Our student team enters a Mars-rover contest held in a stony desert, and needs a prototype rover to drive, inspect and handle objects by radio. We want a six-wheeled rover with a sprung or otherwise compliant undercarriage, an arm with a gripper, and a camera mast.

1. One rover is needed this year.
2. Ready to drive, it weighs no more than the contest's limit of 50 kg.
3. With the arm folded it fits a van space 1.4 m long, 1.1 m wide and 1.4 m high.
4. Standing, it has 250 mm of clear height under the body. Each wheel can rise 60 mm against the body.
5. It drives at 0.9 m/s or more on level ground. It climbs a 25° slope, and stands there with the power off.
6. The arm lifts 5 kg with the load's centre 0.65 m from the shoulder. It picks stones off the ground ahead of the wheels, grips objects up to 80 mm across, and turns them 150° either way.
7. The driver's camera sits at least 0.75 m up, turns 80° to either side and tilts 50° up and down. Another camera shows the gripper. All aerials are at least 0.85 m up.
8. One charge lasts an hour of mixed driving and arm work.
9. It works in dust, blown sand, strong sun and short showers.
10. A latching stop button on the outside halts all motion. Computer and radio link stay alive.
11. A damaged leg can be changed in the field with hand tools, without opening the body.
12. Cost matters, but not above all: this is a mid-priced build. Our university workshop does machining and sheet metal. There is no money for moulds or dies, and students assemble it with hand tools.

**Design reasoning**

**Ground, slope and load**

1. **Load cases.** I aim at 40 kg, so with 5 kg in the gripper the wheels carry 45 kg. On 220 mm tyres a 25° slope asks 45 × 9.81 × sin 25° × 0.11 / 6 = 3.4 N m a wheel, and soft ground perhaps 1 N m more.

2. **Steering by wheel speed.** Steered corners would add four motors and four joints. Turning on the spot at a friction of 0.6, four corner wheels of 74 N each, 447 mm fore or aft, resist with 79 N m. Six wheels 398 mm from the centreline overcome that with 3.6 N m each. The motors can give it, so there is no steering gear.

3. **Six separate legs.** A rocker linkage shares the load without springs, but each side becomes one structure as long as the wheelbase, and the two sides need a differential across the battery space. One bent beam would disable three wheels. Separate double wishbones let one leg be changed alone.

**Legs that stand steeply**

4. **Angle.** The 258 mm wishbones slope 52° below level and put the belly at 291 mm. At 32° the body would sit 67 mm lower and miss the clearance. The price is scrub: at full bump a wheel moves 60 mm outward.

5. **Wheelbase.** Straight legs at the wall brackets' 281 mm pitch would give 562 mm. The corner wishbones sweep 166 mm fore or aft, which makes 894 mm and brings the front axle further under the arm's load. The sweep also twists those wishbones; their stress at a hard bump is still to be worked out.

6. **Plates and pivots.** Wishbones are 8 mm 7075 lattices, cut flat. Hardened dowels run in flanged plastic bushes, which need no grease in sand. The arm loads the nose, so the front springs have 4.5 mm wire and 30.9 N/mm (Gd⁴/8D³n, D 27.5 mm, 6.5 coils). The others have 4 mm wire and 15.8 N/mm.

**Wheels that spare their motors**

7. **Drive.** Each hub holds a 45 mm gear motor: 9.4 N m at 94 rpm, or 1.08 m/s. Its spring brake holds 0.1 × 74 = 7.4 N m.

8. **Bearings.** On the motor's 10 mm shaft, a side load of 220 N at the tyre would bend with 24 N m, or about 250 MPa before the keyway's effect. The rim therefore runs on two 50 × 65 × 7 bearings round a fixed tube, and the shaft carries torque only. A lip seal inboard and a squeezed rubber disc outboard keep sand out.

**An arm that keeps its weight back**

9. **Shoulder.** The elbow always stays bent by at least 43°, so the load's centre reaches 728 mm. It asks 5 × 9.81 × 0.728 = 36 N m, and the arm's own weight about 20. A linear actuator on an 80 mm lever would need 1.4 kN at the ends of the 118° range and an exposed rod. A 28:1 worm set turns 6.5 N m into 80 at 44% efficiency.

10. **One gearbox for three joints.** Yaw needs about 24 N m on a 25° side slope and the elbow about 30, each of 80. One milled housing serves all three. The 4.8° lead angle may not lock in grease, so the motors have brakes. Flank pressure is estimated at 475 MPa of 660 under payload: fit for contests, not for steady running. At 80 N m it is 595, and at the 120 N m peak 595 × √(120/80) = 729, a miss: the motors' current limit must keep the torque below 98 N m.

11. **Elbow.** Its gearbox sits 118 mm up the upper arm and works through 80 mm cranks and two rods. Its stops keep the rods' lever above 41 mm, which is why the arm cannot straighten. At the 120 N m peak, each shaft dowel takes 120 / 2 / 0.02 = 3 kN, or 239 MPa in shear. The dowels are hardened and their holes reamed.

12. **Wrist.** Pitch needs about 8.5 N m of 12. Its motor sits behind the elbow and drives by rods, through ±64°. Roll gives 5.4 N m, where 5 kg held 100 mm off axis asks 4.9. Its motor's spring brake holds 0.015 × 200 × 3.1 = 9.3 N m. The brake may add no more than 12 mm: the motor's tail then swings 80 mm from the pitch axis, and with the elbow fully folded its gearbox comes within 81.

13. **Jaws.** An M8 screw pulls a brass nut with 900 N. Nearly closed, where the links are weakest, each jaw still presses about 126 N at its rubber facing. Holding 49 N then needs a friction of 0.2.

**Body, mast and power**

14. **Body.** A 720 × 300 mm tub of 2 mm 5052 has a cross wall at every pair of leg brackets, so their screws pull on a wall and not on bare sheet. The nose bay is open and drained. Behind it a closed bulkhead with grommets, a hatch seal and varnished boards protect the electrics.

15. **Mast.** A slotted 25 mm tube with 1.5 mm walls carries cameras and radios. With 1.5 kg at 0.6 m and 3 g it bends with 26 N m, or about 35 MPa at a slot.

16. **Supply.** Two packs hold 2 × 25.6 × 6.4 = 328 Wh and give 120 A. All drives at their limits draw 110. The stop button opens the drives' contactor and the tilt servo's relay, and drops the brakes. A separate fused rail keeps computer and radios alive.

17. **Cables.** Wheel cables follow the lower wishbones from plugs in the wall. The arm's bundle hangs in a loop from the nose to a clip on the upper arm, and crosses the wrist in slack bows. A coiled lead follows the roll.

**Making one of each**

- Sheet parts and flat links: laser, with bends where needed. No part needs a die of its own.
- Shafts, rims, carriers and spacers: turned. Both bearing seats of a carrier are cut in one chucking.
- Housings, turret, palm and uprights: milled from 6061.
- Camera yoke, cradle, jaw pads and coaming: printed in PETG.
- Dowel holes in the upper plates, elbow cranks and the ends of their shafts: reamed on the mill, to a position of 0.02 mm from the pilot.
- Bought: motors, worm sets, bearings, dampers, tyres, packs, radios and cameras.

**Assembly and service**

1. Press nuts and standoffs into the tub; fit bulkheads, yaw gearbox and end walls.
2. Build legs and wheels on the bench, then fit legs, dampers and wheels.
3. Fit the mast with its head, then batteries and boards.
4. Add turret, upper arm, forearm and hand. Set the push rods with both pins in, then the wrist's switches.
5. Tie the cables, close the deck, and test the stop with the wheels lifted.

A leg comes off with six outside screws, its damper bolt and its plug.

**Check against the brief**

1. One rover: met; a few drilling and reaming jigs are the only special tooling.
2. Mass: not shown yet. 40 kg is my aim against the limit of 50; the parts' masses are to be summed, and the rover to be weighed.
3. Folded size: met, about 1.25 × 0.93 × 1.24 m. The hand camera sets the front end.
4. Clearance: met, 288 mm under the screw heads; the arm's cable loop hangs lower, but ahead of the body. Wheel rise: met, 67 mm.
5. Speed: met by the motor's rating, 1.08 m/s. Slope: torque and brakes suffice; tyre grip is to be tested.
6. Arm: reach met, 728 mm. With the upper arm level, forearm 60° down and hand vertical, the tips reach the ground 237 mm ahead of the tyres. The jaws open 96 mm at the tips but at most 84 mm at the rubber facings, so the grip on 80 mm objects is to be tested. The facings then lean 19° or more, and a round object needs a friction of tan 19° = 0.34; if it slips, the jaws' pivots must move apart. Roll met, ±180°. Lifting 5 kg is to be tested.
7. Driver's camera: height met, with the tilt axis at 847 mm; tilt met, ±60°. Pan met, ±90° from straight ahead. Its stop post and sensor stand on an arm of their own on the camera shelf: in line with the mast they would centre the range 55° to the left and leave only 35° on the right. The camera's leads hang free over 236 mm, where the farthest pose takes about 220, and the servo's over 264, where it takes about 247. With the camera 80° to the right, the mast hides only what lies 27° or more to the right of the picture's middle. View of the gripper: met, by two cameras at the hand. Lowest aerial: met, about 0.96 m.
8. One hour: to be tested; it allows a mean of 328 W, against which a power budget must first be drawn up.
9. Dust, sand and showers: to be tested, once the side wall's rocker switches, charge socket and USB socket get seals or caps, which the model lacks. Strong sun: not shown; the closed body's heat is to be worked out, and printed PETG softens near 80 °C.
10. Stop: to be tested. On gear friction alone a load held off the roll axis could swing after a stop, so the roll motor has a spring brake. Fed straight from the standby rail, the camera's tilt servo would stay powered and only the mast's motor board would hold it still, so its 5 V passes through a relay in the head that the stop button opens; the camera is nearly balanced on its axis, and the servo's gears hold it. Pan has no brake and relies on gear friction.
11. Leg change: met.
12. Price: not costed; the parts list must be priced before ordering. No moulds or dies are needed, but printed parts, springs, circuit boards and coatings go beyond machining and sheet metal.

Weak spots: the elbow has 0.2 mm of end play, while 5 mm plate varies by 0.23, so I measure the plates and pick 5.05 mm or less. At peak torque the arm's 5 mm motor adapters lean on the motors' faces for strength, which is to be tested; their strength alone needs a sum, and they must be thicker if it falls short. With the elbow folded, only the controller keeps the wrist off the nose, and the jaw motor's tail and the roll motor's cable off the elbow's gearbox. That stays open until a hard stop, or an interlock outside the program, guards these poses. The large sheets' edges are brushed by hand and need checking.

design.py (build123d, millimetres) builds the pieces and their assembly, and ends with product, the parts list, where each made piece names the folder of its shop programs. Its other words: bodies: what moves as one, the first standing still; joins: how the copies of a body hold; joints: a tree, each at 0 in the pose drawn; stops: copies that meet at the end of a range; loops: pins that close a linkage; couples: gears, screws, belts and cables; followers: pushed along until they touch; rolls: how it runs on the floor; springs: their two ends; cables: drawn only; order: each copy with the way it comes from, and how far; show: about six seconds of the product at work; along: threaded on before the wire is fixed; yearly: how many are made in a year; spec: the ratings, loads, sizes and flows of such a product; drives: what moves each axis; tools: tool points with their payload; tolerances: datums, sizes and fits that matter, by piece. Part 1 of 6:

FILE: design.py
"""Six-wheeled competition rover: sprung lattice wishbones, hub motors, a five-axis arm with jaws, and a camera mast.

The nose points to -y, and +x is the rover's left.
"""

from contextlib import contextmanager
from functools import cache
from math import acos, asin, atan2, cos, degrees, dist, hypot, pi, radians, sin, tan

from build123d import *


# ---- Threads and holes
PITCH = {2: 0.4, 3: 0.5, 4: 0.7, 5: 0.8, 6: 1, 8: 1.25}  # ISO 261 coarse
CLEAR = {3: 3.4, 4: 4.5, 5: 5.5}  # ISO 273 medium
SUNK_HEAD = {3: 6.72, 4: 8.96, 5: 11.2}  # ISO 10642
CLINCH_HOLE = {3: 4.2, 4: 5.4}
RIVET_HOLE = 4.1
EDGE = 0.4  # chamfer of turned edges
PILOT_PLAY, HUB_PLAY = 0.03, 0.02  # of the holes that take a motor's pilot and its flatted shaft
# Every screw in metal goes in with medium threadlocker; the screw of the jaws and the worms run in grease.
LEAD_IN = 0.6  # chamfer where a bearing, seal or spigot enters
FLOAT, CUT_FLOAT = 0.1, 0.25  # end play between machined faces, and between laser-cut ones
SEAT_FIT, SEAT_SLIP, RIM_FIT = 0.02, 0.02, 0.03  # outer rings: N7 under a gear shaft, H7 under a worm, P7 in a rim
JOURNAL_FIT, SPOOL_FIT, JOURNAL_SLIP = 0.01, 0.006, 0.02  # inner rings: m5 on a shaft that turns, k5 on the thin spool, g6 on an axle that stands
DOWEL_FIT, BUSH_FIT = 0.02, 0.04  # a dowel's hole is reamed so much under or over; a bush is sold so much over its H7 seat
DOWEL_POSITION, SPACER_BAND = 0.02, 0.03  # zone of a gear shaft's dowel holes and its link's; plus or minus on the length of the roll bearings' spacers
BEARINGS = {"608": (8, 22, 7), "8x22x11": (8, 22, 11), "7002": (15, 32, 9), "6804": (20, 32, 7), "6906": (30, 47, 9), "6810": (50, 65, 7)}  # ISO 15: bore, outside, width
BUSHES = {4: (5.5, 6, 9.5, 0.75), 5: (7, 5, 11, 1), 8: (10, 5.5, 15, 1)}  # by bore: outside, length, flange, its thickness
SHOULDER_SCREWS = {5: (10, 4, 8, 9, 4), 8: (6, 6, 11, 13, 5.5)}  # by shoulder: its length, thread, thread length, head, head height
LOCK_NUTS = {3: (5.5, 2.4, 4), 8: (13, 6.8, 9.2)}  # ISO 10511: across flats, height of the hexagon, whole height
ROOT_DOWEL, WHEEL_DOWEL, SHAFT_DOWEL = (5, 20), (4, 16), (4, 12)  # ISO 8734, hardened: diameter, length
PIN_HOLE, PIN_D, PIN_HEAD, PIN_HEAD_T, PIN_FLOAT, PIN_CENTRE = 5, 4.95, 8, 2, 0.2, 2
CLIP_GROOVE, CLIP_GROOVE_W, CLIP_T = 4, 0.8, 0.7  # DIN 6799 4

# ---- Body
BODY_L, BODY_W, BELLY, DECK_TOP = 720, 300, 291, 403
SHEET, BEND_R, LIP = 2, 2, 18
FLOOR, TUB_TOP = BELLY + SHEET, DECK_TOP - SHEET
WALL_X, NOSE_Y, TAIL_Y = BODY_W / 2, -BODY_L / 2, BODY_L / 2
FLANGE, FLANGE_HOLE, FOOT_HOLE, RELIEF = 22, 8, 14, 1  # of end walls and bulkheads, from the web's outer face
RIVET_X = 105
BULKHEAD_WINDOWS = [(-94, 62, 60, 52), (-40, 51, 44, 74), (24, 62, 68, 52), (96, 62, 56, 52)]  # middle, height over the floor, width, height
DECK_SCREWS = [(side * (WALL_X - 11), y) for side in (1, -1) for y in (-325, -120, -106, 106, 120, 190)]
DECK_STUDS, DECK_STUD_L = [(-10, 3), (0, 3), (-130, 80), (-120, 80)], 16
ARM_NOTCH, ARM_WINDOW = (99, 102), ((-80, -302), 76, 80)
COVER_L, COVER_T, COVER_POST = 148, 1.5, 22
COVER_Y, COVER_H = TAIL_Y - COVER_L / 2, COVER_POST - SHEET + COVER_T
COVER_SCREWS = [(x, y) for x in (-118, 118) for y in (-58, 58)]
COVER_STUDS, COVER_STUD_L = [(-65, 60), (-45, 60), (47, -35), (-135, -58), (135, 58)], 8
HATCH, HATCH_R = (200, 100), 10  # in the deck, under the rear cover
COAMING_W, HATCH_SEAL_T, HATCH_GAP = 5, 4, 2.8  # an upstand round it, with a foam seal that the cover squeezes by 30%
COAMING_H = COVER_H - COVER_T - HATCH_GAP
DRAINS, DRAIN_D = [(side * 110, -325) for side in (1, -1)], 8  # in the floor of the nose bay, which lies open under the arm
WALL_CUTS, WALL_SOCKET_DEEP, WALL_SOCKET_RIM = {"Wheel": (22, 11), "Mast": (22, 9)}, 18, 1.5  # snap-in sockets in the side walls
PLUG_INSET, PLUG_NOSE, PLUG_OUT, PLUG_BARB = 1, 7, {"Wheel": 14, "Mast": 9}, 0.5  # a plug is so much smaller all round than the cut, goes in and stands out so far
WHEEL_SOCKET_U, WHEEL_SOCKET_Z = 42, 310
SWITCHES_Y, SWITCH_Z, SWITCH_CUT = (97, 119, 141), 366, (13, 19.2)
CHARGE_AT, CHARGE_CUT = (124, 336), (36, 14)
KEY_AT, KEY_HOLE, USB_AT, USB_CUT = (-92, 378), 12.2, (-99, 360), (18, 6)
SIDE_USB_AT = (-43, 383)
BUMPERS, BUMPER = [(100, 302), (-100, 302), (93, 392), (107, 392)], (12, 10, 6, 6.8, 2.2)  # diameters at foot and top, height, recess for the screw's head, its seat
SOCKETS = [(x, z) for z in (372, 344, 316) for x in (86, 114)]
SOCKET_HOLE = 20.2
STOP_AT, STOP_HOLE = (-60, 368), 22.3

# ---- Inside the body, all
VOLTS = 25.6  # eight LiFePO4 cells
BOARD_W, BOARD_L, BOARD_T, BOARD_CORNER, BOARD_POST = 80, 116, 1.6, 3, 8
BOARD_HOLES = [(x, y) for x in (-35, 35) for y in (-53, 53)]
BOARD_SUPPLY, BOARD_BUS, BOARD_MOTORS = (-20, -50), (6, -51), [(-23, 47), (0, 47), (23, 47)]  # its terminals
BOARD_ENCODER, BOARD_PLUG_H = 7.2, 6  # an encoder's socket lies so far behind its motor's
BOARD_BRAKES, BOARD_SERVO = [(35, -36), (35, -20), (35, -4)], (23, -51)  # each motor's socket for its brake and limit switches; the servo's
BOARDS = {"base": (-95, -140), "hand": (60, -140), "right": (-88, 140), "mast": (-4, 140), "left": (80, 140)}
BATTERY, BATTERIES_X, BATTERY_TAPE = (108, 112, 72), (-54, 54), (50, 100, 2.5)
BATTERY_TOP = BATTERY_TAPE[2] + BATTERY[2]  # over the floor
STRAP_W, STRAP_T, STRAP_FOOT = 60, 1.5, 16
STRAP_HALF, PAD, PAD_X, PAD_GAP = BATTERY[0] + 1, (20, STRAP_W, 4), 93, 2.8  # foam under the strap is squeezed by 30%
STRAP_SCREWS = [(x * (STRAP_HALF + STRAP_T + 9), y * 18) for x in (1, -1) for y in (1, -1)]
UNITS = {  # place on the floor, size, pitch of the two screws
    "Fuse block": ((20, 252), (90, 50, 34), 70),
    "Contactor": ((-100, 258), (56, 44, 48), 40),
    "Converter": ((102, 280), (58, 74, 30), 40),
    "Computer": ((20, 308), (94, 56, 30), 70),
    "Standby fuses": ((-48, 256), (36, 44, 30), 22),
    "Precharger": ((-102, 310), (56, 36, 24), 40),
    "Charge diode": ((-52, 310), (36, 24, 20), 22),
    "Brake chopper": ((-14, -112), (56, 40, 26), 40),
    "Brake resistor": ((-108, -272), (48, 66, 26), 36),
}
# The first bulkhead shuts the electrics off from the open nose bay. Yaw motor and cables pass it in slit grommets; the corners of this wall and of the tail wall are filled with sealant
GROMMET_HOLE, GROMMET_D, GROMMET_LIP, GROMMET_GRIP, GROMMET_RING = 40, 46, 2, 0.4, 12
ARM_CABLE, WHEEL_CABLE, CHARGE_CABLE, SIGNAL_CABLE, MAST_CABLE, LEAD = 6, 7, 6, 3.8, 3.5, 2
GROMMETS = {  # place (x, z), and its cables: the first in the middle, the others round it
    "Left": ((100, 352), {"left wheel": WHEEL_CABLE, **{f"plug {k}": ARM_CABLE for k in (4, 2, 1, 3, 5)}, "video": SIGNAL_CABLE, "plug 6": ARM_CABLE}),
    "Right": ((-100, 352), {"right wheel": WHEEL_CABLE, "yaw sensor": LEAD, "usb": SIGNAL_CABLE, "key": SIGNAL_CABLE, "resistor": CHARGE_CABLE}),
}

# ---- Legs
TYRE_R, LEG_Y, SWEEP = 110, 281, 166
LEG_L, LEG_ANGLE, LEG_RANGE = 258, 52, (-8, 20)  # 20 of droop and 67 of bump at the wheel
HINGE_X, HINGE_GAP, AXLE_OVER_PIVOT = 163, 60, 20
HINGE_Z = TYRE_R - AXLE_OVER_PIVOT + LEG_L * sin(radians(LEG_ANGLE))
LATTICE_T, RAIL_W, WEB_W, PRONG_W, PRONG_END, WINDOW_R = 8, 7, 4.5, 10, 6, 1.5
BRACKET_U, BRACKET_T, BRACKET_WEB, BRACKET_LUG, BRACKET_TOP = 71, 8, 9, 7.5, 378
ROOT = BRACKET_U - BRACKET_T / 2 - BUSHES[5][3] - CUT_FLOAT  # half the wishbone's width at the wall
BRACKET_SCREWS_Z = (309, 338, 371)
UPRIGHT_T, UPRIGHT_W, UPRIGHT_NECK, UPRIGHT_BOTTOM, UPRIGHT_CROWN = 12, 60, 38, 33, 7
LOWER_FORK, UPPER_FORK = (w / 2 + BUSHES[4][3] + CUT_FLOAT for w in (UPRIGHT_W, UPRIGHT_NECK))
CLEVIS_W, CLEVIS_SLOT, CLEVIS_R, CLEVIS_H, CLEVIS_FLOOR, CLEVIS_SCREW = 26, 10.2, 8, 17, 6, 9
DAMPER_TOP_Z, DAMPER_V, DAMPER_EYE_BORE, DAMPER_BOLT_L = 388, 104, 5.1, 20
DAMPER_EYE_R, DAMPER_EYE_W, DAMPER_NECK, DAMPER_CAP, DAMPER_COLLAR, DAMPER_END = 6.5, 10, 13, (24, 62), (34, 85, 90), (22, 133)
DAMPER_ROD, DAMPER_PISTON, SEAT_T, SEAT_TO_EYE = 6, 16, 4, 25
BUMP_STOP_FIT = 0.3  # the rubber grips the rod
SPRING_OD = 32
COILS = {"Front spring": (4.5, 6.5, 7), "Spring": (4, 7.5, 7)}  # wire, active coils, preload: 60 N at a front wheel, under the arm, and 30 N at the others, so that it stands level

# Lattices, as bars of two points and arcs of three: u along the hinge, v down the leg.
RAIL_U, SPINE_U, ARCH_V = ROOT - RAIL_W / 2, 24, 216
MIDDLE_UPPER_RAILS = [((RAIL_U, 0), (RAIL_U, 48)), ((RAIL_U, 48), (55, 95), (35, 140)), ((35, 140), (27, 168), (25, 200)), ((25, 200), (25, 236)), ((0, 153), (30, 153)), ((0, 233), (25, 233))]
MIDDLE_UPPER_WEBS = [((0, 14), (RAIL_U, 14)), ((SPINE_U, 14), (SPINE_U, 153)), ((RAIL_U, 46), (SPINE_U, 72)), ((54, 97), (SPINE_U, 120)), ((19, 153), (0, 214)), ((0, 214), (0, 233))]
MIDDLE_LOWER_RAILS = [((RAIL_U, 0), (RAIL_U, 46)), ((RAIL_U, 46), (56, 98), (44, 148)), ((44, 148), (36, 205)), ((0, 32), (RAIL_U, 32)), ((20, 32), (20, 143))]
MIDDLE_LOWER_WEBS = [((RAIL_U, 48), (20, 80)), ((57, 88), (20, 116)), ((0, 143), (45, 143)), ((20, 143), (24, 193)), ((20, 143), (0, 183))]
CORNER_UPPER_RAILS = [
    ((-RAIL_U, 0), (-RAIL_U, 62)), ((-RAIL_U, 62), (-52, 108), (-20, 142)), ((-20, 142), (SWEEP - 25, 233)),
    ((RAIL_U, 0), (RAIL_U, 72)), ((RAIL_U, 72), (46, 124), (-8, 148)), ((RAIL_U, 72), (SWEEP + 16, 208)), ((SWEEP + 16, 208), (SWEEP + 23, 220), (SWEEP + 25, 233)),
    ((SWEEP - 25, 233), (SWEEP + 25, 233)),
]
CORNER_UPPER_WEBS = [
    ((-RAIL_U, 14), (RAIL_U, 14)), ((-RAIL_U, 66), (-SPINE_U, 66)), ((SPINE_U, 66), (RAIL_U, 66)), ((-SPINE_U, 14), (-SPINE_U, 139)), ((SPINE_U, 14), (SPINE_U, 141)),
    ((44, 126), (SWEEP, 233)), ((98, 113), (48, 180)), ((135, 154), (96, 207)), ((169, 193), (138, 231)),
]
CORNER_LOWER_RAILS = [
    ((-RAIL_U, 0), (-RAIL_U, 50)), ((-RAIL_U, 50), (-52, 112), (-14, 160)), ((-14, 160), (SWEEP - 36, 208)),
    ((RAIL_U, 0), (RAIL_U, 56)), ((RAIL_U, 56), (SWEEP + 24, 176)), ((SWEEP + 24, 176), (SWEEP + 33, 191), (SWEEP + 36, 210)),
    ((-RAIL_U, 32), (RAIL_U, 32)), ((-20, 32), (-20, 156)), ((20, 32), (20, 171)),
]
CORNER_LOWER_WEBS = [((-54, 104), (-20, 104)), ((20, 104), (SWEEP - 22, 190)), ((20, 104), (RAIL_U, 56)), ((20, 132), (60, 184)), ((103, 94), (60, 184)), ((138, 127), (102, 198)), ((172, 159), (SWEEP - 6, 183))]
DAMPER_PAD = (46, 18)

# ---- Wheels: z runs outward along the axle from the upright's middle.
TYRE_W, TYRE_LUGS, LUG_SHARE, TYRE_WALL = 128, 26, 0.52, 4
RIM_D, RIM_IN, RIM_OUT = 82, 20, 133
RIM_WAIST, RIM_LAND, RIM_SLOPE = 72, 8, 15
RIM_BORE, RIM_MOUTH = 62, 66  # the land between the outer rings; outboard of them, room for the 64.5 that the opened circlip needs
BEAD_SHOULDER, BEAD_GAP = 88, 3.2  # the rings squeeze the tyre's beads by a fifth against these shoulders
RING_D, RING_T, RING_BORE, BEAD_PCD, BEAD_SCREWS = 90, 3, 66, 75, 8
FACE_WINDOWS, FACE_HOLES, HUB_PCD, HUB_NOSE = (14, 49), (7, 62), 25, 14  # diameter, circle
SEAL, SEAL_FIT, SEAL_LIP = (55, 68, 8), 0.2, 0.6  # DIN 3760, with the interference of its outside and its lip
DISC_T, DISC_SEAT, DISC_FIT = 4, (68, 3.5), 0.6  # the rubber disc that shuts the rim's mouth: the face squeezes it into its seat, and it grips the hub
CARRIER_BORE, CARRIER_FLANGE, CARRIER_FLANGE_T, CARRIER_SPIGOT, CARRIER_END = 45.5, 66, 8, 5, 109
CARRIER_PCD, CARRIER_SCREW_ANGLES = 57, (60, 120, 250, 290)
WHEEL_MOTOR_Z, WHEEL_BEARINGS_Z = 100, (RIM_IN + SEAL[2], 92)
CIRCLIP_GROOVE, CIRCLIP_GROOVE_W, CIRCLIP_T, CIRCLIP_BACK, CIRCLIP_LUG = 47, 2.15, 2, 5.1, 6.9  # DIN 471 50 x 2
CIRCLIP_Z = 102
HUB_Z, HUB_BOSS, HUB_FLANGE, HUB_FLANGE_T = 110, 20, 34, 8

# ---- Planetary gear motors: diameter, gearbox length, whole length, pilot, bolt circle, screw, shaft, shaft length, key (0: a flat), key length
WHEEL_MOTOR = (45, 62, 135, 26, 35, 4, 10, 28, 3, 16)
ARM_MOTOR = (36, 44, 110, 22, 28, 3, 8, 20, 2, 12)
WRIST_MOTOR = (42, 56, 110, 25, 35, 4, 12, 28, 4, 20)  # its key bears 65 MPa at 12 N m, and 98 at 18
JAW_MOTOR = (36, 27, 80, 22, 28, 3, 8, 20, 2, 12)
SMALL_MOTOR = (26, 32, 76, 13, 20, 3, 6, 19, 0, 0)
ROLL_MOTOR = (26, 32, 88, 13, 20, 3, 6, 19, 0, 0)  # the same with a brake; a longer one would meet the elbow's gearbox with the arm folded
MOTOR_PILOT_H, MOTOR_THREAD, MOTOR_FLAT, CAN_STEP = 2.5, 7, 0.5, 0.4  # the motor's can is so much thinner than its gearbox
KEYWAY = {8: 5, 10: 6.4, 12: 7.8, 30: 18.3}  # DIN 6885: from the axis to the floor of the hub's keyway
RUN_OUT = 3  # width of the groove in which a blind keyway ends

# ---- Worm gearbox of yaw, shoulder and elbow: the wheel turns about z
# Worm and wheel are bought as a lapped pair. By ISO 14521 the bronze's flanks bear 475 MPa under the payload and 595 at 80 N m, of 660 allowed; its roots 85 at 120 N m, of 128.
CENTRES, WHEEL_TEETH, WHEEL_D, WHEEL_W, WHEEL_HUB = 40, 28, 61, 18, 35  # module 2
WORM_D, WORM_L, WORM_NECK = 23.8, 36, 18.4
WORM_SHIM = (22, 32, 0.5)  # DIN 988; its thickness is picked at assembly, so that the worm's bearings have 0.02 of preload
BOX_X, BOX_Z, BOX_LID, BOX_TOP, BOX_EAR, BOX_WAIST, BOX_THREAD = 38, 22, 3, 59, 8, 10, 16
BOX_SCREWS = [(27, -27), (-27, -27), (32, 17), (-32, 17)]
BOX_POCKET, BOX_POCKET_Z, BOX_LIP, BOX_LIP_D, WORM_LIP, WORM_LIP_D = 62, 12, 2, 38, 3, 26
ADAPTER_W, ADAPTER_T, ADAPTER_SCREW = 38, 5, 15.5
SHAFT_D, SHAFT_COLLAR, SHAFT_PILOT, SHAFT_PILOT_H, SHAFT_PCD, SHAFT_THREAD = 30, 33.6, 8, 3, 20, 11
SHAFT_DOWEL_DEEP, WHEEL_SLIP = 8, 0.03
GEAR_KEY, GEAR_KEY_DEEP = (8, 7, 20), 4  # DIN 6885 A
YAW_LID, YAW_NECK, YAW_NECK_BORE, YAW_SENSOR_Z = 8, 62, 47.2, 32  # the yaw's cover has a neck, which sets its bearings 56 apart: 2.1 kN each at 120 N m, of 5 kN static
YAW_FLANGE, YAW_FLANGE_T, YAW_PCD, YAW_GAP = 46, 13, 34, 1  # the yaw shaft's head: at 120 N m each of its four dowels takes 1.8 kN, 90 MPa in shear and 37 MPa on its hole
YAW_LUG, YAW_LUG_R, YAW_RECESS = (30, 16), 5.5, 52  # a lug on that head, reach and width, meets the half rim of the neck at both ends of the range
YAW_THREAD, END_WASHER = 9.7, (5.3, 35, 1.5)  # a washer under the shaft holds it down

# ---- Where the axes end. Each has a hard stop at both ends; the controller finds it, at low current, by its switch or sensor, and the jaws by their stop
SWITCH, SWITCH_FOOT, SWITCH_PITCH, SWITCH_HOLE = (19.8, 10.2, 6.4), 2.9, 9.5, 2.35  # subminiature microswitch: case, its holes over its foot, their pitch and size
SWITCH_HINGE, SWITCH_LEVER, SWITCH_ROLLER, SWITCH_LEVER_W = (-8.6, 7.6), (16, 3.4), 4.8, 3.6  # the roller lies so far along and over the lever
SWITCH_FREE, SWITCH_PRESSED, SWITCH_STOP = 12.5, 5, 2  # slopes of the lever: free, with the axis on its stop, and bottomed 0.8 further on; it switches at 7 degrees
SWITCH_TAGS, SWITCH_TAG = (-8, 0.8, 8), (0.5, 6.4, 3.2)
SENSOR, MAGNET, MAGNET_PLAY = (5, 35), (4, 2), 0.1  # a Hall switch in a threaded barrel, and what it senses
THIN_NUT, SENSOR_RECESS = (8, 2.5), (10, 3)  # ISO 4035 M5: across flats, height; the room for it in the wrist block
SHOULDER_ENDS, ELBOW_ENDS, WRIST_END, SWING = (-1, 117), (-149, -43), 64, 90  # each link against the one before; yaw and pan to either side
SHOULDER_SWITCH_ANGLES, ELBOW_SWITCH_AT, ELBOW_SWITCH_TILT = (-90, 143), 23, 20  # the ways that the levers face; along the crank's flank, and against it
STOP_SLEEVE, STOP_HEAD, ELBOW_POST_R = (5.3, 10, 6), 8.5, 40  # the stops are M5 screws, the shoulder's in steel sleeves

# ---- Arm: x runs along a link, y is up when it lies level, z is to the rover's right.
YAW_Y, SHOULDER_Z = -312, 433
UPPER_L, FORE_L = 332, 286
UPPER_ANGLE, FORE_ANGLE, HAND_ANGLE, ROLL_ANGLE, JAW_ANGLE = 112, -30, -57, -40, 14  # as it stands, folded
FOOT_T, FOOT_X, FOOT_SCREWS_X, FOOT_RIM = 6, (-78, 54), (-68, 44), 8
FOOT_Z = FLOOR + SHEET
YAW_BOX_Z = FOOT_Z + FOOT_T + BOX_Z
FORK_Z, FORK_BASE, FORK_CHEEK, FORK_L, FORK_H, FORK_COUNTERBORE = 384, 13, 5, 70, 30, (9.5, 5.5)
UPPER_IN, UPPER_T, UPPER_HOLES = 28, 5, [(48, 12), (176, 12)]  # cable holes: place, diameter
PLATE_T, FORE_IN = 4, UPPER_IN + UPPER_T + BUSHES[8][3] + FLOAT
FORE_SLOTS, FORE_SLOT_W, FORE_TIE_X, TIE_D, TIE_THREAD = [(62, 34), (172, 44), (228, 34)], 10, 124, 14, 12  # slots: middle, length
CRANK_X, CRANK_L, CRANK_SKEW, CRANK_HUB, ELBOW_BOX_TILT, BOX_SPACER_D = 118, 80, 12, 17, 17, 12
CRANK_HOLES = [(25, 9), (37, 7), (47, 4.5)]  # place, diameter
SPOOL_X, SPOOL_FLANGE, SPOOL_FLANGE_T, SPOOL_WAIST, SPOOL_SPIGOT, SPOOL_PCD = -52, 32, 8, 22, 19, 26
HORN_L, HORN_BOW, LEVER_W = 90, 16, 11
ROD_SWITCH_X, HORN_SWITCH_AT, SWITCH_EAR = 88, 0.66, 4.5  # the rollers: along the forearm, and a share of the way up the horn
SWITCH_SET_HOLE, NUT_PLATE = 4.1, (17, 8, 3)  # the wrist's switches are set by 1 each way in wide holes, and clamped by a tapped plate
WRIST_POST_R, WRIST_POST_HEAD, HORN_HUB, HORN_LUG = 30, 7, 10, (32, 4)  # two lugs on each horn, length and tip radius, stop on an M4 head in the forearm: 310 N at 18 N m
WRIST_IN = UPPER_IN + UPPER_T - PLATE_T
CAP_D, CAP_T, CAP_PCD, CAP_LIP_D = 38, 9, 30, 17
ROD_D, ROD_THREAD, ROD_SET, ROD_RUN_OUT = 8, 8.5, 1, 1.5  # an end's thread in its fork, and what it can be set in or out
TOMMY_HOLE, TOMMY_AT = 3, 8  # to turn a rod by; it marks the left-hand end
FORK_W, FORK_SLOT, FORK_DEEP, FORK_REACH, FORK_NOSE = 10, 5, 20, 30, 6  # DIN 71752 G 5 x 20
UPPER_OUTLINE = [(0, 0, 26), (CRANK_X, -2, 28), (UPPER_L, -2, 17), (CRANK_X, -2, 28)]  # discs under a belt: x, y, radius
FORE_OUTLINE = [(SPOOL_X, 0, CAP_D / 2), (0, 0, 21), (FORE_L, 0, 13), (SPOOL_X - 17, 22, 3)]

# ---- Wrist and hand: x runs along the roll axis from the pitch axis.
ROLL_Y, BLOCK_X, BLOCK_HALF, BLOCK_LIP, BLOCK_LIP_D = 7, (-11, 22), 24, 2, 28
HORN_SCREW, FRONT_SCREWS = (14, 22), [(y, z) for y in (-18, 18) for z in (-12, 12)]
ROLL_MODULE, RING_TEETH, PINION_TEETH, RING_X, PINION_X, PINION_HUB, BACKLASH = 1, 62, 20, (27, 42), (34, 41), 16, 0.15  # the pinion's teeth end 1 short of the palm
ROLL_CENTRES = ROLL_MODULE * (RING_TEETH + PINION_TEETH) / 2
SPINDLE_BORE, SPINDLE_SHOULDER, COLLAR_D, COLLAR_X, COLLAR_SET_X = 14, 23.4, 42, (-24, -12), -17
INNER_SPACER_D, INNER_SPACER_NOSE = 27.4, 2  # the outer spacer's bore centres it until the spindle is in; its ends touch the inner rings only
PALM_T, PALM_L, PALM_W, PALM_BORE, PALM_SCREWS = 20, 66, 37, 17, [(y, z) for y in (-14, 14) for z in (-12, 12)]
JAW_PIVOT, JAW_IN, JAW_T, JAW_LINK_PIN, JAW_SCREWS, JAW_RANGE = (54, 25), 19, 3, (58, 2), [(80, 0), (99, -4)], (0, 21)
JAW_BOSS, JAW_BACK = 8, ((0, 8), (36, 15), (70, 17))  # a jaw from its pivot, y outward
JAW_NOSE, JAW_BITE, JAW_THROAT = ((70, 17), (112, 4), (135, -24.7)), [(129, -24.7), (120, -17), (110, -20), (70, -20)], (45, -8)
JAW_PAD = [(70, -20), (110, -20), (104, 2), (70, 8)]
FACING_T = 4  # rubber on the pads: on work over 10 thick it bears before the bare tips do
LINK_L, LINK_W, NUT_L, NUT_W, NUT_PIN = 40, 11, 14, 30, 10
LEAD_D, LEAD_SOCKET, LEAD_SHANK, LEAD_TIP, LEAD_CENTRE = 8, 13, 11, 6, 3
STOP_COLLAR, STOP_PIN, STOP_PIN_FIT = (12, 8), (2, 10), 0.3  # on the screw's tip: diameter, length; its spring pin shears at 2.8 kN
ROLL_SENSOR = (23, 80)  # radius and angle about the roll axis
# The roll's stop leaves it a whole turn: the ends of a groove in the ring's back push a loose pin along a slot in the wrist plate, to that slot's end
ROLL_END, ROLL_PIN, ROLL_PIN_Y, ROLL_PIN_RUN, ROLL_SLOT_W, ROLL_GROOVE = 180, (4, 8), -23.5, 6.5, 4.3, (6, 3.2)  # groove: width, depth
POINTER, POINTER_TOE, POINTER_BEND = (13, 52), 25, (63, 54)  # beside the palm: diameter and length, toe-in, its arm's outer bend
POINTER_BACK, POINTER_TIES = -4, (8, 24)  # from that bend
POINTER_ARM, POINTER_SCREWS = (10, 2, 30), (46, 53)  # width, thickness, last leg
TIE_W, TIE_T, WRAP = 2.5, 1, (20, 23, 12)  # cable ties; the hook-and-loop wraps of the arm's bundle: bore, outside, width
LEG_TIES = {-1: ((4, 0.15), (4, 0.72)), 0: ((1, 0.2), (2, 0.25)), 1: ((1, 0.2), (2, 0.63))}  # front, middle, rear: a rail of the lower wishbone, and the share of the way along it
STALK_TIES, MOTOR_TIE_AT, MOTOR_OUTLET = (0.15, 0.75), 24, 5  # shares of the way along the stalk; from a motor's tail; its cable's outlet from the cap's rim
FORE_TIES = {"Roll cable tie": (220, 1, 1), "Camera cable tie": (220, -1, 1), "Jaw lead tie": (160, -1, -1)}  # through the forearm's slots: place, plate, its outside or inside
P_CLIP, P_CLIP_TAB, P_CLIP_AT, P_CLIP_SCREW = (16, 20, 12), 1.6, (104, -52), (104, -35)  # it holds the loop on an ear of the left upper plate: bore, outside, width
JAW_TIE_AT = 38  # the jaw motor's lead leaves the side of its cap, for its tail passes close to the elbow's gearbox
FIN_T, FIN_SCREWS, FIN_FOOT = 3, [(-4, 15), (5, 15)], 23
FIN = [(34, 62), (26, 116), (15, 113), (2, 70)]
STALK, STALK_W, STALK_CAMERA_ANGLE = ((21, 114), (52, 180), (112, 217)), 9, -60
STALK_PRONGS, PRONG_ANGLE, STALK_PRONG_W = [(0.35, 28), (0.52, 18)], 108, 6  # of the fork on the stalk: share of the way along it, length
WRIST_CAMERA_Y, CAMERA_SCREW = -68, 9
BOX_CAMERA, LONG_CAMERA, LENS = (34, 34, 22), (32, 30, 40), (16, 6)  # width, height, length; diameter, length
CAMERA_HEADS, CAMERA_HEAD_PITCH = (3.8, 0.8, 1.5), 26  # four screws hold a box camera's front: diameter, height, key

# ---- Mast and head: x and y from the mast's middle.
MAST_AT, MAST_W, MAST_WALL, MAST_TOP = (167, 176), 25, 1.5, 1038
SLOT_L, SLOT_W, SLOT_PITCH, SLOT_TOP, SLOTS = 30, 8, 43, 964, 16
CLAMP_T, CLAMP_HALF, CLAMP_SCREW, CLAMP_SLIT, CLAMP_TOP_SCREW = 8, 23, 18, 1.5, 9
MAST_CLAMPS_Z, SHELF_Z = (300, 393), 771
PAN_AT, PAN_MOTOR_Z, PAN_ANGLE, TILT_ANGLE, PAN_RING, PAN_LUG = (79, -30), 800, 55, 30, 36, (26, 16, 20)  # lug: reach, width, its screw
PAN_HUB_D, PAN_HUB_L, PAN_HUB_PCD = 22, 10, 15
YOKE_Z, YOKE_IN, YOKE_T, YOKE_W, YOKE_H, TILT_Z = PAN_MOTOR_Z + 3, 27, 4, 30, 63, 44
YOKE_SERVO_T = 7  # the arm that the servo's screws go into
CRADLE_HALF, CRADLE_T, CRADLE_L = 21.2, 3, 28
CRADLE_SPACER = (5.3, 10, 5.5)  # on the pivot; it leaves the cradle 0.3 of the 3.2 that would free the servo's horn
PAN_SENSOR_R, SENSOR_GAP = 22, 1.5
PAN_POST, PAN_POST_R, PAN_POST_ANGLE, YOKE_LUG_W = (6, 40), 39, 104, 8  # a dowel in the shelf, on which two lugs of the yoke's base stop; it lies midway between them with the camera straight ahead
SERVO = (40.4, 20, 18, 7.5, 10.1)  # length, width, depth behind and before the ears' face, axis from the end
SERVO_EARS, SERVO_HOLES, SERVO_HORN = (54.5, 2.5), (49.5, 10), (19, 6, 3)
TAPPING, TAPPING_PILOT = (2.9, 9.5), 2.3  # ISO 7049
TRAY_X, TRAY_Y, TRAY_TAB, TRAY_HOLE, TAB_SCREW_Z, ROOF_POST = (-52, 36), (-88, 68), 40, 16, 22, 50
ROOF_POSTS, ROOF = [(x, y) for x in (-28, 22) for y in (-68, 20)], ((-9, -16), (72, 144))
RADIO_Y, RADIO, RADIO_Z, WHIP_L = -58, (20, 46, 94), 1002, 144
MODEM_Y, MODEM, MODEM_R, MODEM_Z = 46, (20, 30, 86), 4, 1008
MODEM_LAMPS, MODEM_LAMP_D, MODEM_LAMP_PITCH, MODEM_TIE_Z = 4, 3, 11, -5  # on its front; a tie goes round it under the tray
LEAD_PLUG, LEAD_PLUG_AT, LEAD_PLUG_WAY = (10.2, 5.2, 22), (-48, -84, -97), (-0.3, -0.4, 1)  # an XT30 pair in the head camera's hanging leads
HEAD_CAMERA_X, RECEIVER_AT, RECEIVER = -4, (74, -62), (46, 13)
ROUTER_AT, ROUTER, ROUTER_SOCKET_X = (-6, 47), (76, 42, 26), -30
TERMINALS, TERMINALS_AT = (30, 12, 14), (24, -14)
SERVO_RELAY, SERVO_RELAY_AT = (24, 16, 12), (-33, 44)
VIDEO, VIDEOS_AT = (26, 44, 30), ((-35, -8), (-4, -52))
V_AERIAL_AT, V_AERIAL_L, CLOVER_AT, CLOVER_L, HANGING_L = (-50, 32), 105, (-12, -82), 58, 58
SMA, SMA_HOLE = 6.35, 6.5  # 1/4-36 UNS


# ======== Features that many pieces share
BOTTOM = (Align.CENTER, Align.CENTER, Align.MIN)
TOP = (Align.CENTER, Align.CENTER, Align.MAX)
X, Y, Z = Vector(1, 0, 0), Vector(0, 1, 0), Vector(0, 0, 1)


def polar(radius, angle):
    return radius * cos(radians(angle)), radius * sin(radians(angle))


def circle(diameter, count, start=45):
    """The places of a bolt circle."""
    return [polar(diameter / 2, start + k * 360 / count) for k in range(count)]


def facing(at, normal, x_dir=None):
    """A place whose z points along the normal."""
    return Plane(origin=at, z_dir=normal, x_dir=x_dir).location


def profile(*corners):
    """The (radius, z) outline of a turned piece, from corners (diameter, z) or (diameter, z, chamfer)."""
    flat, points = [Vector(c[0] / 2, c[1]) for c in corners], []
    for k, corner in enumerate(corners):
        here, beside = flat[k], (flat[k - 1], flat[(k + 1) % len(flat)])
        points += [here + (other - here).normalized() * corner[2] for other in beside] if len(corner) > 2 else [here]
    return [(round(p.X, 3), round(p.Y, 3)) for p in points]


class Turned(BasePartObject):
    """A (radius, z) outline revolved about z."""

    def __init__(self, points, mode=Mode.ADD):
        super().__init__(Solid.revolve(Face(Wire.make_polygon([(r, 0, z) for r, z in points])), 360, Axis.Z), mode=mode)


class Drilled(Turned):
    """A hole down -z, which ends flat, or in the drill's point."""

    def __init__(self, d, depth, point=False):
        super().__init__([(0, 0), (d / 2, 0), (d / 2, -depth), (0, -depth - 0.3 * d * point)], Mode.SUBTRACT)


class Tapped(Turned):
    """A blind thread down -z; the core drill goes two pitches deeper."""

    def __init__(self, d, depth):
        core, floor = d - PITCH[d], depth + 2 * PITCH[d]
        super().__init__([(0, 0), (d / 2, 0), (d / 2, -depth), (core / 2, -depth), (core / 2, -floor), (0, -floor - 0.3 * core)], Mode.SUBTRACT)


def sunk_profile(d, depth):
    head, hole = SUNK_HEAD[d] / 2, CLEAR[d] / 2
    return [(0, 0), (head, 0), (hole, hole - head), (hole, -depth), (0, -depth)]


class Sunk(Turned):
    """A clearance hole down -z for an ISO 10642 screw."""

    def __init__(self, d, depth):
        super().__init__(sunk_profile(d, depth), Mode.SUBTRACT)


class Bored(Turned):
    """Bores down -z, as (diameter, depth), each with a lead-in; a lip ends them."""

    def __init__(self, *bores, lip):
        points, top = [(0, 0)], 0
        for d, depth in bores:
            mouth = min(d / 2 + LEAD_IN, points[-1][0] or d)
            points += [(mouth, -top)] * (mouth != points[-1][0]) + [(d / 2, d / 2 - mouth - top), (d / 2, -depth)]
            top = depth
        super().__init__([*points, (lip[0] / 2, -top), (lip[0] / 2, -lip[1]), (0, -lip[1])], Mode.SUBTRACT)


class Keyway(BasePartObject):
    """A hub's keyway down -z, on the +x side of its bore."""

    def __init__(self, bore, width, depth):
        super().__init__(Solid.make_box(KEYWAY[bore], width, depth, Plane((0, -width / 2, -depth))), mode=Mode.SUBTRACT)


def socket_sizes(motor):
    """Of the blind bore for a motor's keyed shaft: the keyway's depth, the diameter of its run-out, and the bore's depth."""
    keyway = motor[9] + 3
    return keyway, 2 * KEYWAY[motor[6]] + 0.6, keyway + RUN_OUT + 1


def shaft_socket(motor):
    """That bore down -z, with its keyway and the groove that lets the slotting tool run out."""
    (keyway, groove, depth), d = socket_sizes(motor), motor[6]
    with BuildPart() as socket:
        Turned(profile((0, 0), (d, 0), (d, -keyway), (groove, -keyway), (groove, -keyway - RUN_OUT), (d, -keyway - RUN_OUT), (d, -depth), (0, -depth - 0.3 * d)))
        Box(KEYWAY[d], motor[8], keyway, align=(Align.MIN, Align.CENTER, Align.MAX))
    return socket.part


def within(place, points):
    """Where points (x, y) of a place lie, seen along z."""
    return [tuple((place * Pos(*xy)).position)[:2] for xy in points]


def bars(paths, width):
    """A sketch of round-ended bars: two points give a straight one, three a curved one."""
    with BuildSketch() as sketch:
        for path in paths:
            if len(path) == 2:
                (x0, y0), (x1, y1) = path
                with Locations(((x0 + x1) / 2, (y0 + y1) / 2)):
                    SlotCenterToCenter(dist(*path), width, rotation=degrees(atan2(y1 - y0, x1 - x0)))
            else:
                SlotArc(Edge.make_three_point_arc(*path), width)
    return sketch.sketch


def belt(*discs):
    """The outline that a belt takes round discs (x, y, radius), given counterclockwise."""
    touch = []
    for (x0, y0, r0), (x1, y1, r1) in zip(discs, discs[1:] + discs[:1]):
        touch.append(degrees(atan2(y1 - y0, x1 - x0) - acos((r0 - r1) / hypot(x1 - x0, y1 - y0))))
    on = lambda disc, angle: Vector(disc[:2]) + Vector(polar(disc[2], angle))
    with BuildSketch() as sketch:
        with BuildLine():
            for k, disc in enumerate(discs):
                start, turn = touch[k - 1], (touch[k] - touch[k - 1]) % 360
                ThreePointArc(on(disc, start), on(disc, start + turn / 2), on(disc, start + turn))
                Line(on(disc, touch[k]), on(discs[(k + 1) % len(discs)], touch[k]))
        make_face()
    return sketch.sketch


def channel(width, height, thickness=SHEET, lip=0):
    """The section of a bent channel that stands on y = 0, with lips turned inward if asked."""
    tall = height if lip else 2 * height
    with BuildSketch() as sketch:
        with Locations((0, tall / 2)):
            RectangleRounded(width, tall, BEND_R + thickness)
            RectangleRounded(width - 2 * thickness, tall - 2 * thickness, BEND_R, mode=Mode.SUBTRACT)
        with Locations((0, height - thickness * bool(lip))):
            Rectangle(width - 2 * lip, tall, align=(Align.CENTER, Align.MIN), mode=Mode.SUBTRACT)
    return sketch.sketch


def angle_section(along, up, thickness=SHEET, radius=BEND_R):
    """The section of one bend: its outer corner at the origin, legs along +x and +y."""
    with BuildSketch() as sketch:
        RectangleRounded(4 * along, 4 * up, radius + thickness, align=(Align.MIN, Align.MIN))
        with Locations((thickness, thickness)):
            RectangleRounded(4 * along, 4 * up, radius, align=(Align.MIN, Align.MIN), mode=Mode.SUBTRACT)
        Rectangle(along, up, align=(Align.MIN, Align.MIN), mode=Mode.INTERSECT)
    return sketch.sketch


def involute_teeth(module, count):
    """A gear's section, 20 degrees, with a tooth on +x."""
    pitch, pressure = module * count / 2, radians(20)
    base, tip, root = pitch * cos(pressure), pitch + module, pitch - 1.25 * module
    roll = lambda a: tan(a) - a
    half = lambda r: degrees(pi / count / 2 - BACKLASH * module / 4 / pitch + roll(pressure) - roll(acos(base / max(r, base))))
    flank = [max(base, root) + (tip - max(base, root)) * share for share in (0, 0.45, 1)]
    with BuildSketch() as sketch:
        with BuildLine():
            for k in range(count):
                middle, step = k * 360 / count, 360 / count
                for side in (-1, 1):
                    ThreePointArc(*[polar(r, middle + side * half(r)) for r in flank])
                    if base > root:
                        Line(polar(root, middle + side * half(root)), polar(base, middle + side * half(root)))
                Line(polar(tip, middle - half(tip)), polar(tip, middle + half(tip)))
                Line(polar(root, middle + half(root)), polar(root, middle + step - half(root)))
        make_face()
    return sketch.sketch


# ======== Standard parts
def socket_screw(outline, top, key):
    with BuildPart() as screw:
        Turned(outline)
        with BuildSketch(Plane.XY.offset(top)):
            RegularPolygon(key / 2, 6, major_radius=False)
        extrude(amount=-0.55 * key, mode=Mode.SUBTRACT)
    return screw.part


@cache
def make_cap_screw(d, length):
    head, key = {2: (3.8, 1.5), 3: (5.5, 2.5), 4: (WRIST_POST_HEAD, 3), 5: (STOP_HEAD, 4)}[d]
    return socket_screw(profile((0, -length), (d, -length, 0.12 * d), (d, 0), (head, 0), (head, d, 0.1 * d), (0, d)), d, key)


@cache
def make_button_screw(d, length):
    head, key = 1.9 * d, {3: 2, 4: 2.5, 5: 3}[d]
    dome = [(head, 0.08 * d), (0.85 * head, 0.28 * d), (0.68 * head, 0.44 * d), (0.48 * head, 0.55 * d)]
    return socket_screw(profile((0, -length), (d, -length, 0.12 * d), (d, 0), (head, 0), *dome, (0, 0.55 * d)), 0.55 * d, key)


@cache
def make_sunk_screw(d, length):
    head, key = SUNK_HEAD[d], {3: 2, 4: 2.5, 5: 3}[d]
    return socket_screw(profile((0, -length), (d, -length, 0.1 * d), (d, (d - head) / 2), (head, 0), (0, 0)), 0, key)


@cache
def make_set_screw(d, length):
    return socket_screw(profile((0, -length), (d, -length, 0.12 * d), (d, 0), (0, 0)), 0, d / 2)


@cache
def make_shoulder_screw(d, length=None):
    usual, thread, thread_l, head, height = SHOULDER_SCREWS[d]
    length = length or usual
    outline = profile((0, -thread_l), (thread, -thread_l, EDGE), (thread, 0), (d, 0), (d, length), (head, length), (head, length + height, EDGE), (0, length + height))
    return socket_screw(outline, length + height, d / 2)


@cache
def make_servo_screw():
    d, length = TAPPING
    return socket_screw(profile((0, -length), (0.6, -length), (d, 2.3 - length), (d, 0), (5.5, 0), (5.5, 2.4, 1), (0, 2.4)), 2.4, 2)


def hexagon_nut(d, across, height):
    with BuildPart() as nut:
        with BuildSketch():
            RegularPolygon(across / 2, 6, major_radius=False)
            Circle(d / 2, mode=Mode.SUBTRACT)
        extrude(amount=height)
    return nut.part


@cache
def make_lock_nut(d):
    across, hexagon, height = LOCK_NUTS[d]
    with BuildPart() as nut:
        add(hexagon_nut(d, across, hexagon))
        Turned(profile((d, hexagon), (0.94 * across, hexagon), (0.94 * across, height, EDGE), (d, height)))
    return nut.part


@cache
def make_hex_screw(d, length):
    with BuildPart() as screw:
        with BuildSketch():
            RegularPolygon({4: 7}[d] / 2, 6, major_radius=False)
        extrude(amount=0.7 * d)
        Turned(profile((0, -length), (d, -length, 0.12 * d), (d, 0), (0, 0)))
    return screw.part


@cache
def make_roof_post():
    return hexagon_nut(3, 5.5, ROOF_POST)


@cache
def make_clinch_nut(d):
    body, height = {3: (6.3, 1.5), 4: (7.9, 2)}[d]
    with BuildPart() as nut:
        Turned(profile((d, -0.9), (CLINCH_HOLE[d], -0.9), (CLINCH_HOLE[d], 0), (body, 0), (body, height), (d, height)))
    return nut.part


def sleeve(bore, outside, length):
    with BuildPart() as part:
        Cylinder(outside / 2, length, align=BOTTOM)
        Hole(bore / 2)
    return part.part


@cache
def make_standoff(length):
    return sleeve(3, CLINCH_HOLE[3], length)


@cache
def make_stud(length):
    return turned(profile((0, 0), (3, 0), (3, length, 0.36), (0, length)))


@cache
def make_sleeve(size):
    return sleeve(*size)


@cache
def make_rivet():
    grip = 2 * SHEET
    with BuildPart() as rivet:
        Turned(profile((0, -grip - 2), (6.4, -grip - 2, 1), (6.4, -grip), (4, -grip), (4, 0), (6.4, 0), (6.4, 2, 1), (0, 2)))
    return rivet.part


@cache
def make_dowel(d, length):
    with BuildPart() as dowel:
        Turned(profile((0, 0), (d, 0, EDGE), (d, length, EDGE), (0, length)))
    return dowel.part


@cache
def make_bush(d):
    outside, length, flange, thick = BUSHES[d]
    with BuildPart() as bush:
        Turned(profile((d + 0.06, thick - length), (outside + BUSH_FIT, thick - length, 0.3), (outside + BUSH_FIT, 0), (flange, 0), (flange, thick), (d + 0.06, thick)))
    return bush.part


def raceway(land, width, play):
    """The groove in an inner ring's land, or the balls that run in it."""
    floor, low, high = land - 1 + 2 * play, 0.35 * width + play, 0.65 * width - play
    return [(land, low), (floor, low), (floor, high), (land, high)]


@cache
def make_inner_ring(size):
    bore, outside, width = BEARINGS[size]
    land = bore + 0.32 * (outside - bore)
    with BuildPart() as ring:
        Turned(profile((bore, 0, 0.3), (land, 0), *raceway(land, width, 0), (land, width), (bore, width, 0.3)))
    return ring.part


@cache
def make_outer_ring(size):  # its balls and seals are drawn with it, as one ring
    bore, outside, width = BEARINGS[size]
    inner, land = bore + 0.32 * (outside - bore), outside - 0.32 * (outside - bore)
    seal, balls = inner + 0.6, raceway(inner, width, 0.02)
    with BuildPart() as ring:
        Turned(profile((seal, 0.4), (land, 0.4), (land, 0), (outside, 0, 0.3), (outside, width, 0.3), (land, width), (land, width - 0.4), (seal, width - 0.4), (seal, balls[2][1]), balls[2], balls[1], (seal, balls[1][1])))
    return ring.part


@cache
def make_e_clip():
    with BuildPart() as clip:
        with BuildSketch():
            Circle(4.5)
            Circle(CLIP_GROOVE / 2, mode=Mode.SUBTRACT)
            Polygon((0, -1.65), (5, -1.8), (5, 1.8), (0, 1.65), align=None, mode=Mode.SUBTRACT)
        extrude(amount=CLIP_T)
    return clip.part

@cache
def make_circlip():
    inner = CIRCLIP_GROOVE / 2
    with BuildPart() as clip:
        with BuildSketch():
            with Locations((0, 1)):
                Circle(inner + CIRCLIP_BACK - 1)
            with Locations((0, -inner)):
                Rectangle(16, 2 * CIRCLIP_LUG)
            Circle(inner + CIRCLIP_LUG, mode=Mode.INTERSECT)
            Circle(inner, mode=Mode.SUBTRACT)
            Rectangle(6, 2 * inner, align=(Align.CENTER, Align.MAX), mode=Mode.SUBTRACT)
            with Locations((-5.5, -inner - 3), (5.5, -inner - 3)):
                Circle(1.25, mode=Mode.SUBTRACT)
        extrude(amount=CIRCLIP_T)
    return clip.part


@cache
def make_gear_key():
    width, height, length = GEAR_KEY
    with BuildPart() as key:
        with BuildSketch():
            SlotOverall(length, width)
        extrude(amount=height)
    return key.part


def grommet(holes):
    """Holes are (place, diameter of what it grips)."""
    with BuildPart() as rubber:
        Turned(profile((0, -SHEET - 3), (GROMMET_HOLE - 1, -SHEET - 3), (GROMMET_HOLE + 1.6, -SHEET), (GROMMET_HOLE, -SHEET), (GROMMET_HOLE, 0), (GROMMET_D, 0), (GROMMET_D, GROMMET_LIP, 0.8), (0, GROMMET_LIP)))
        for at, d in holes:
            with Locations(at):
                Hole((d - GROMMET_GRIP) / 2)
    return rubber.part


def grommet_holes(side):
    cables = GROMMETS[side][1]
    return dict(zip(cables, [(0, 0), *circle(2 * GROMMET_RING, len(cables) - 1, 0)]))


@cache
def make_cable_grommet(side):  # the slits to its holes aren't drawn
    return grommet([(at, GROMMETS[side][1][name]) for name, at in grommet_holes(side).items()])


@cache
def make_motor_grommet():
    return grommet([((0, 0), ARM_MOTOR[0] - CAN_STEP)])


@cache
def make_motor(motor):
    """Gearbox, motor, brake if it has one, and encoder behind the face z = 0."""
    d, gearbox, length, pilot, pcd, screw, shaft = motor[:7]
    with BuildPart() as case:
        Turned(profile(
            (0, -length - 2), (0.3 * d, -length - 2, EDGE), (0.3 * d, -length), (d - 1, -length, 1), (d - 1, 14 - length), (d - 2, 14 - length), (d - 2, 15 - length),
            (d - CAN_STEP, 15 - length), (d - CAN_STEP, -gearbox - 2), (d - 2, -gearbox - 2), (d - 2, -gearbox), (d, -gearbox), (d, 0, EDGE), (pilot, 0), (pilot, MOTOR_PILOT_H),
            (shaft + 0.1, MOTOR_PILOT_H), (shaft + 0.1, 2.1 - MOTOR_THREAD), (shaft + 3.1, 2.1 - MOTOR_THREAD), (shaft + 3.1, -MOTOR_THREAD), (0, -MOTOR_THREAD),
        ))
        with Locations(*circle(pcd, 4)):
            Drilled(screw, MOTOR_THREAD)
        with Locations(*[facing((*xy, -length), -Z) for xy in circle(0.62 * d, 3, 30)]):
            Drilled(0.08 * d, 1)  # heads of the end cap's screws
    return case.part


@cache
def make_motor_shaft(motor):
    d, length, key, key_l = motor[6:]
    with BuildPart() as shaft:
        Turned(profile((0, 0.1 - MOTOR_THREAD), (d + 3, 0.1 - MOTOR_THREAD), (d + 3, 2 - MOTOR_THREAD), (d, 2 - MOTOR_THREAD), (d, length, EDGE), (0, length)))
        if key:
            with Locations((KEYWAY[d] / 2 - 0.1, 0, length - 1)):
                Box(KEYWAY[d], key, key_l, align=TOP)
        else:
            with Locations((d - MOTOR_FLAT, 0, length)):
                Box(d, d, length - MOTOR_PILOT_H - 1, align=TOP, mode=Mode.SUBTRACT)
    return shaft.part


@cache
def make_spring_pin():
    d, length = STOP_PIN[0] + STOP_PIN_FIT, STOP_PIN[1]
    with BuildPart() as pin:
        Turned(profile((d - 0.8, -length / 2), (d, -length / 2, 0.3), (d, length / 2, 0.3), (d - 0.8, length / 2)))
        Box(d, 1, length, align=(Align.MIN, Align.CENTER, Align.CENTER), mode=Mode.SUBTRACT)
    return pin.part


@cache
def make_magnet():
    d, height = MAGNET
    return turned(profile((0, 0), (d, 0, 0.2), (d, height, 0.2), (0, height)))


@cache
def make_home_sensor():
    """It looks down -z from the origin."""
    d, length = SENSOR
    return turned(profile((0, 0), (d, 0, EDGE), (d, length, EDGE), (0, length)))


@cache
def make_thin_nut():
    return hexagon_nut(5, *THIN_NUT)


SWITCH_HOLES = [(side * SWITCH_PITCH / 2, 0) for side in (1, -1)]


@cache
def make_switch_case():
    """The origin lies between its holes, the lever toward +y."""
    with BuildPart() as case:
        with Locations((0, -SWITCH_FOOT)):
            Box(*SWITCH, align=(Align.CENTER, Align.MIN, Align.CENTER))
        chamfer(case.edges().filter_by(Axis.Z), EDGE)
        with Locations(*[(x, -SWITCH_FOOT) for x in SWITCH_TAGS]):
            Box(*SWITCH_TAG, align=(Align.CENTER, Align.MAX, Align.CENTER))
        with Locations(*SWITCH_HOLES):
            Hole(SWITCH_HOLE / 2)
        with Locations(SWITCH_HINGE):
            Cylinder(0.65, SWITCH_LEVER_W + 0.2, mode=Mode.SUBTRACT)
    return case.part


@cache
def make_switch_lever():  # the plunger under it isn't drawn
    reach, rise = SWITCH_LEVER
    with BuildPart() as lever:
        with Locations(Location(SWITCH_HINGE, SWITCH_FREE)):
            Cylinder(0.6, SWITCH_LEVER_W)
            with Locations((reach / 2, 0)):
                Box(reach, 0.3, SWITCH_LEVER_W)
            with Locations((reach, rise / 2 + 0.3)):
                Box(2, rise + 0.9, SWITCH_LEVER_W)
            with Locations(SWITCH_LEVER):
                Cylinder(SWITCH_ROLLER / 2, SWITCH_LEVER_W - 0.6)
    return lever.part


def switch_under(touch, toward, z, turned_over=False):
    """The place of a switch whose pressed roller touches a cam at a point, the cam lying toward an angle; its case's left side lies on z."""
    (roller,) = within(Location(SWITCH_HINGE, SWITCH_PRESSED), [SWITCH_LEVER])
    return Location((*touch, z + SWITCH[2] / 2), toward - 90) * Rot(0, 180 * turned_over, 0) * Pos(-roller[0], -roller[1] - SWITCH_ROLLER / 2)


def pin_profile(grip, centre=0):
    """A headed pin down -z, with the groove of its E-clip; a long one keeps the lathe's centre hole."""
    groove = -grip - PIN_FLOAT
    end = groove - CLIP_GROOVE_W - 1.5
    return profile((0, end + centre / 2), *[(centre, end)] * bool(centre), (PIN_D, end, EDGE), (PIN_D, groove - CLIP_GROOVE_W), (CLIP_GROOVE, groove - CLIP_GROOVE_W), (CLIP_GROOVE, groove), (PIN_D, groove), (PIN_D, 0), (PIN_HEAD, 0), (PIN_HEAD, PIN_HEAD_T, EDGE), (0, PIN_HEAD_T))


def turned(points):
    with BuildPart() as part:
        Turned(points)
    return part.part


# ======== Body
LEGS = {  # side, station, the way that the wheel is swept
    "middle left": (1, 0, 0), "front left": (1, -LEG_Y, -1), "rear left": (1, LEG_Y, 1),
    "middle right": (-1, 0, 0), "front right": (-1, -LEG_Y, -1), "rear right": (-1, LEG_Y, 1),
}
BRACKETS_Y = [station + way * BRACKET_U for station in (-LEG_Y, 0, LEG_Y) for way in (-1, 1)]
WALLS = list(zip(BRACKETS_Y, (1, -1, 1, -1, 1, -1)))  # at each bracket a wall, and the way that its flanges point
WALLS_Y = [y - way * FLANGE_HOLE for y, way in WALLS]
FOOT_SCREWS = [(x, WALLS_Y[k] + WALLS[k][1] * FOOT_HOLE) for k in (0, 1) for x in FOOT_SCREWS_X]
RIVETS = [(side * RIVET_X, face + way * FOOT_HOLE) for face, (_, way) in zip(WALLS_Y, WALLS) for side in (1, -1)]
BOARD_POSTS = [(x + dx, y + dy) for x, y in BOARDS.values() for dx, dy in BOARD_HOLES]
UNIT_SCREWS = [(x + side * pitch / 2, y) for (x, y), _, pitch in UNITS.values() for side in (1, -1)]
WHEEL_SOCKETS_Y = {leg: station + (-1 if sweep else 1) * WHEEL_SOCKET_U for leg, (_, station, sweep) in LEGS.items()}
YAW_MOTOR_AT = (-CENTRES, YAW_BOX_Z)


def on_wall(side, y, z, depth=0):
    """A place on a side wall, facing out."""
    return facing((side * (WALL_X - depth), y, z), side * X, Y)


WALL_SOCKETS = {leg: ("Wheel", on_wall(LEGS[leg][0], y, WHEEL_SOCKET_Z)) for leg, y in WHEEL_SOCKETS_Y.items()}
WALL_SOCKETS["mast"] = "Mast", on_wall(1, MAST_AT[1], SLOT_TOP - (SLOTS - 2) * SLOT_PITCH) * Rot(0, 0, 90)  # behind the mast's second slot, so that a spanner swings under it


@cache
def make_tub():
    with BuildPart() as tub:
        with BuildSketch(Plane.XZ):
            with Locations((0, BELLY)):
                add(channel(BODY_W, TUB_TOP - BELLY, lip=LIP))
        extrude(amount=BODY_L / 2, both=True)
        for places, d in ((RIVETS, RIVET_HOLE), (FOOT_SCREWS, CLEAR[5]), (BOARD_POSTS, CLINCH_HOLE[3]), (STRAP_SCREWS, CLINCH_HOLE[4]), (UNIT_SCREWS, CLEAR[4]), (DRAINS, DRAIN_D)):
            with Locations(*[(x, y, FLOOR) for x, y in places]):
                Drilled(d, SHEET)
        with Locations(*[(x, y, TUB_TOP) for x, y in DECK_SCREWS]):
            Drilled(CLINCH_HOLE[3], SHEET)
        with Locations(
            *[on_wall(side, y, z) for side in (1, -1) for y in BRACKETS_Y for z in BRACKET_SCREWS_Z],
            *[on_wall(side, station + way * CLEVIS_SCREW, DAMPER_TOP_Z) for side, station, _ in LEGS.values() for way in (1, -1)],
            *[on_wall(1, MAST_AT[1] + way * CLAMP_SCREW, z) for z in MAST_CLAMPS_Z for way in (1, -1)],
        ):
            Drilled(CLEAR[4], SHEET)
        for kind, place in WALL_SOCKETS.values():
            with Locations(place):
                Box(*WALL_CUTS[kind], SHEET, align=TOP, mode=Mode.SUBTRACT)
        with Locations(*[on_wall(1, y, SWITCH_Z) for y in SWITCHES_Y]):
            Box(*SWITCH_CUT, SHEET, align=TOP, mode=Mode.SUBTRACT)
        for at, cut in ((CHARGE_AT, CHARGE_CUT), (SIDE_USB_AT, USB_CUT)):
            with Locations(on_wall(1, *at)):
                Box(*cut, SHEET, align=TOP, mode=Mode.SUBTRACT)
    return tub.part


def cross_wall(openings, foot_screws=()):
    """A wall across the tub: its web on z = 0, y up from the floor, flanges toward +z at both sides and below."""
    half, low, high = WALL_X - SHEET, SHEET + BEND_R + RELIEF, TUB_TOP - FLOOR - SHEET - BEND_R - RELIEF
    flat = half - SHEET - BEND_R - RELIEF
    with BuildPart() as wall:
        with BuildSketch(Plane.XZ.offset(-low)):
            add(channel(2 * half, FLANGE))
        extrude(amount=low - high)
        with BuildSketch(Plane.YZ):
            add(angle_section(high, FLANGE))
        extrude(amount=flat, both=True)
        with Locations((0, low, 0)):
            Box(2 * (WALL_X - LIP - RELIEF), TUB_TOP - FLOOR - low, SHEET, align=(Align.CENTER, Align.MIN, Align.MIN))
        extrude(openings, amount=SHEET, dir=Z, mode=Mode.SUBTRACT)
        with Locations(*[facing((side * half, z - FLOOR, FLANGE_HOLE), side * X) for side in (1, -1) for z in BRACKET_SCREWS_Z]):
            Drilled(CLINCH_HOLE[4], SHEET)
        for places, d in (((RIVET_X, -RIVET_X), RIVET_HOLE), (foot_screws, CLEAR[5])):
            for x in places:
                with Locations(facing((x, 0, FOOT_HOLE), -Y)):
                    Drilled(d, SHEET)
    return wall.part


@cache
def make_nose_wall():
    """Seen from inside, so that its x is the rover's -x."""
    with BuildSketch() as openings:
        with Locations(*[(-x, z - FLOOR) for x, z in SOCKETS]):
            Circle(SOCKET_HOLE / 2)
        with Locations((-KEY_AT[0], KEY_AT[1] - FLOOR)):
            Circle(KEY_HOLE / 2)
        with Locations((-USB_AT[0], USB_AT[1] - FLOOR)):
            Rectangle(*USB_CUT)
        with Locations(*[(-x, z - FLOOR) for x, z in BUMPERS]):
            Circle(CLINCH_HOLE[3] / 2)
    return cross_wall(openings.sketch, [-x for x in FOOT_SCREWS_X])


@cache
def make_tail_wall():
    with BuildSketch() as openings:
        with Locations((STOP_AT[0], STOP_AT[1] - FLOOR)):
            Circle(STOP_HOLE / 2)
    return cross_wall(openings.sketch)


@cache
def make_bulkhead():
    with BuildSketch() as openings:
        for x, y, width, height in BULKHEAD_WINDOWS:
            with Locations((x, y - 4)):
                RectangleRounded(width - 6, height, 8)
    return cross_wall(openings.sketch)
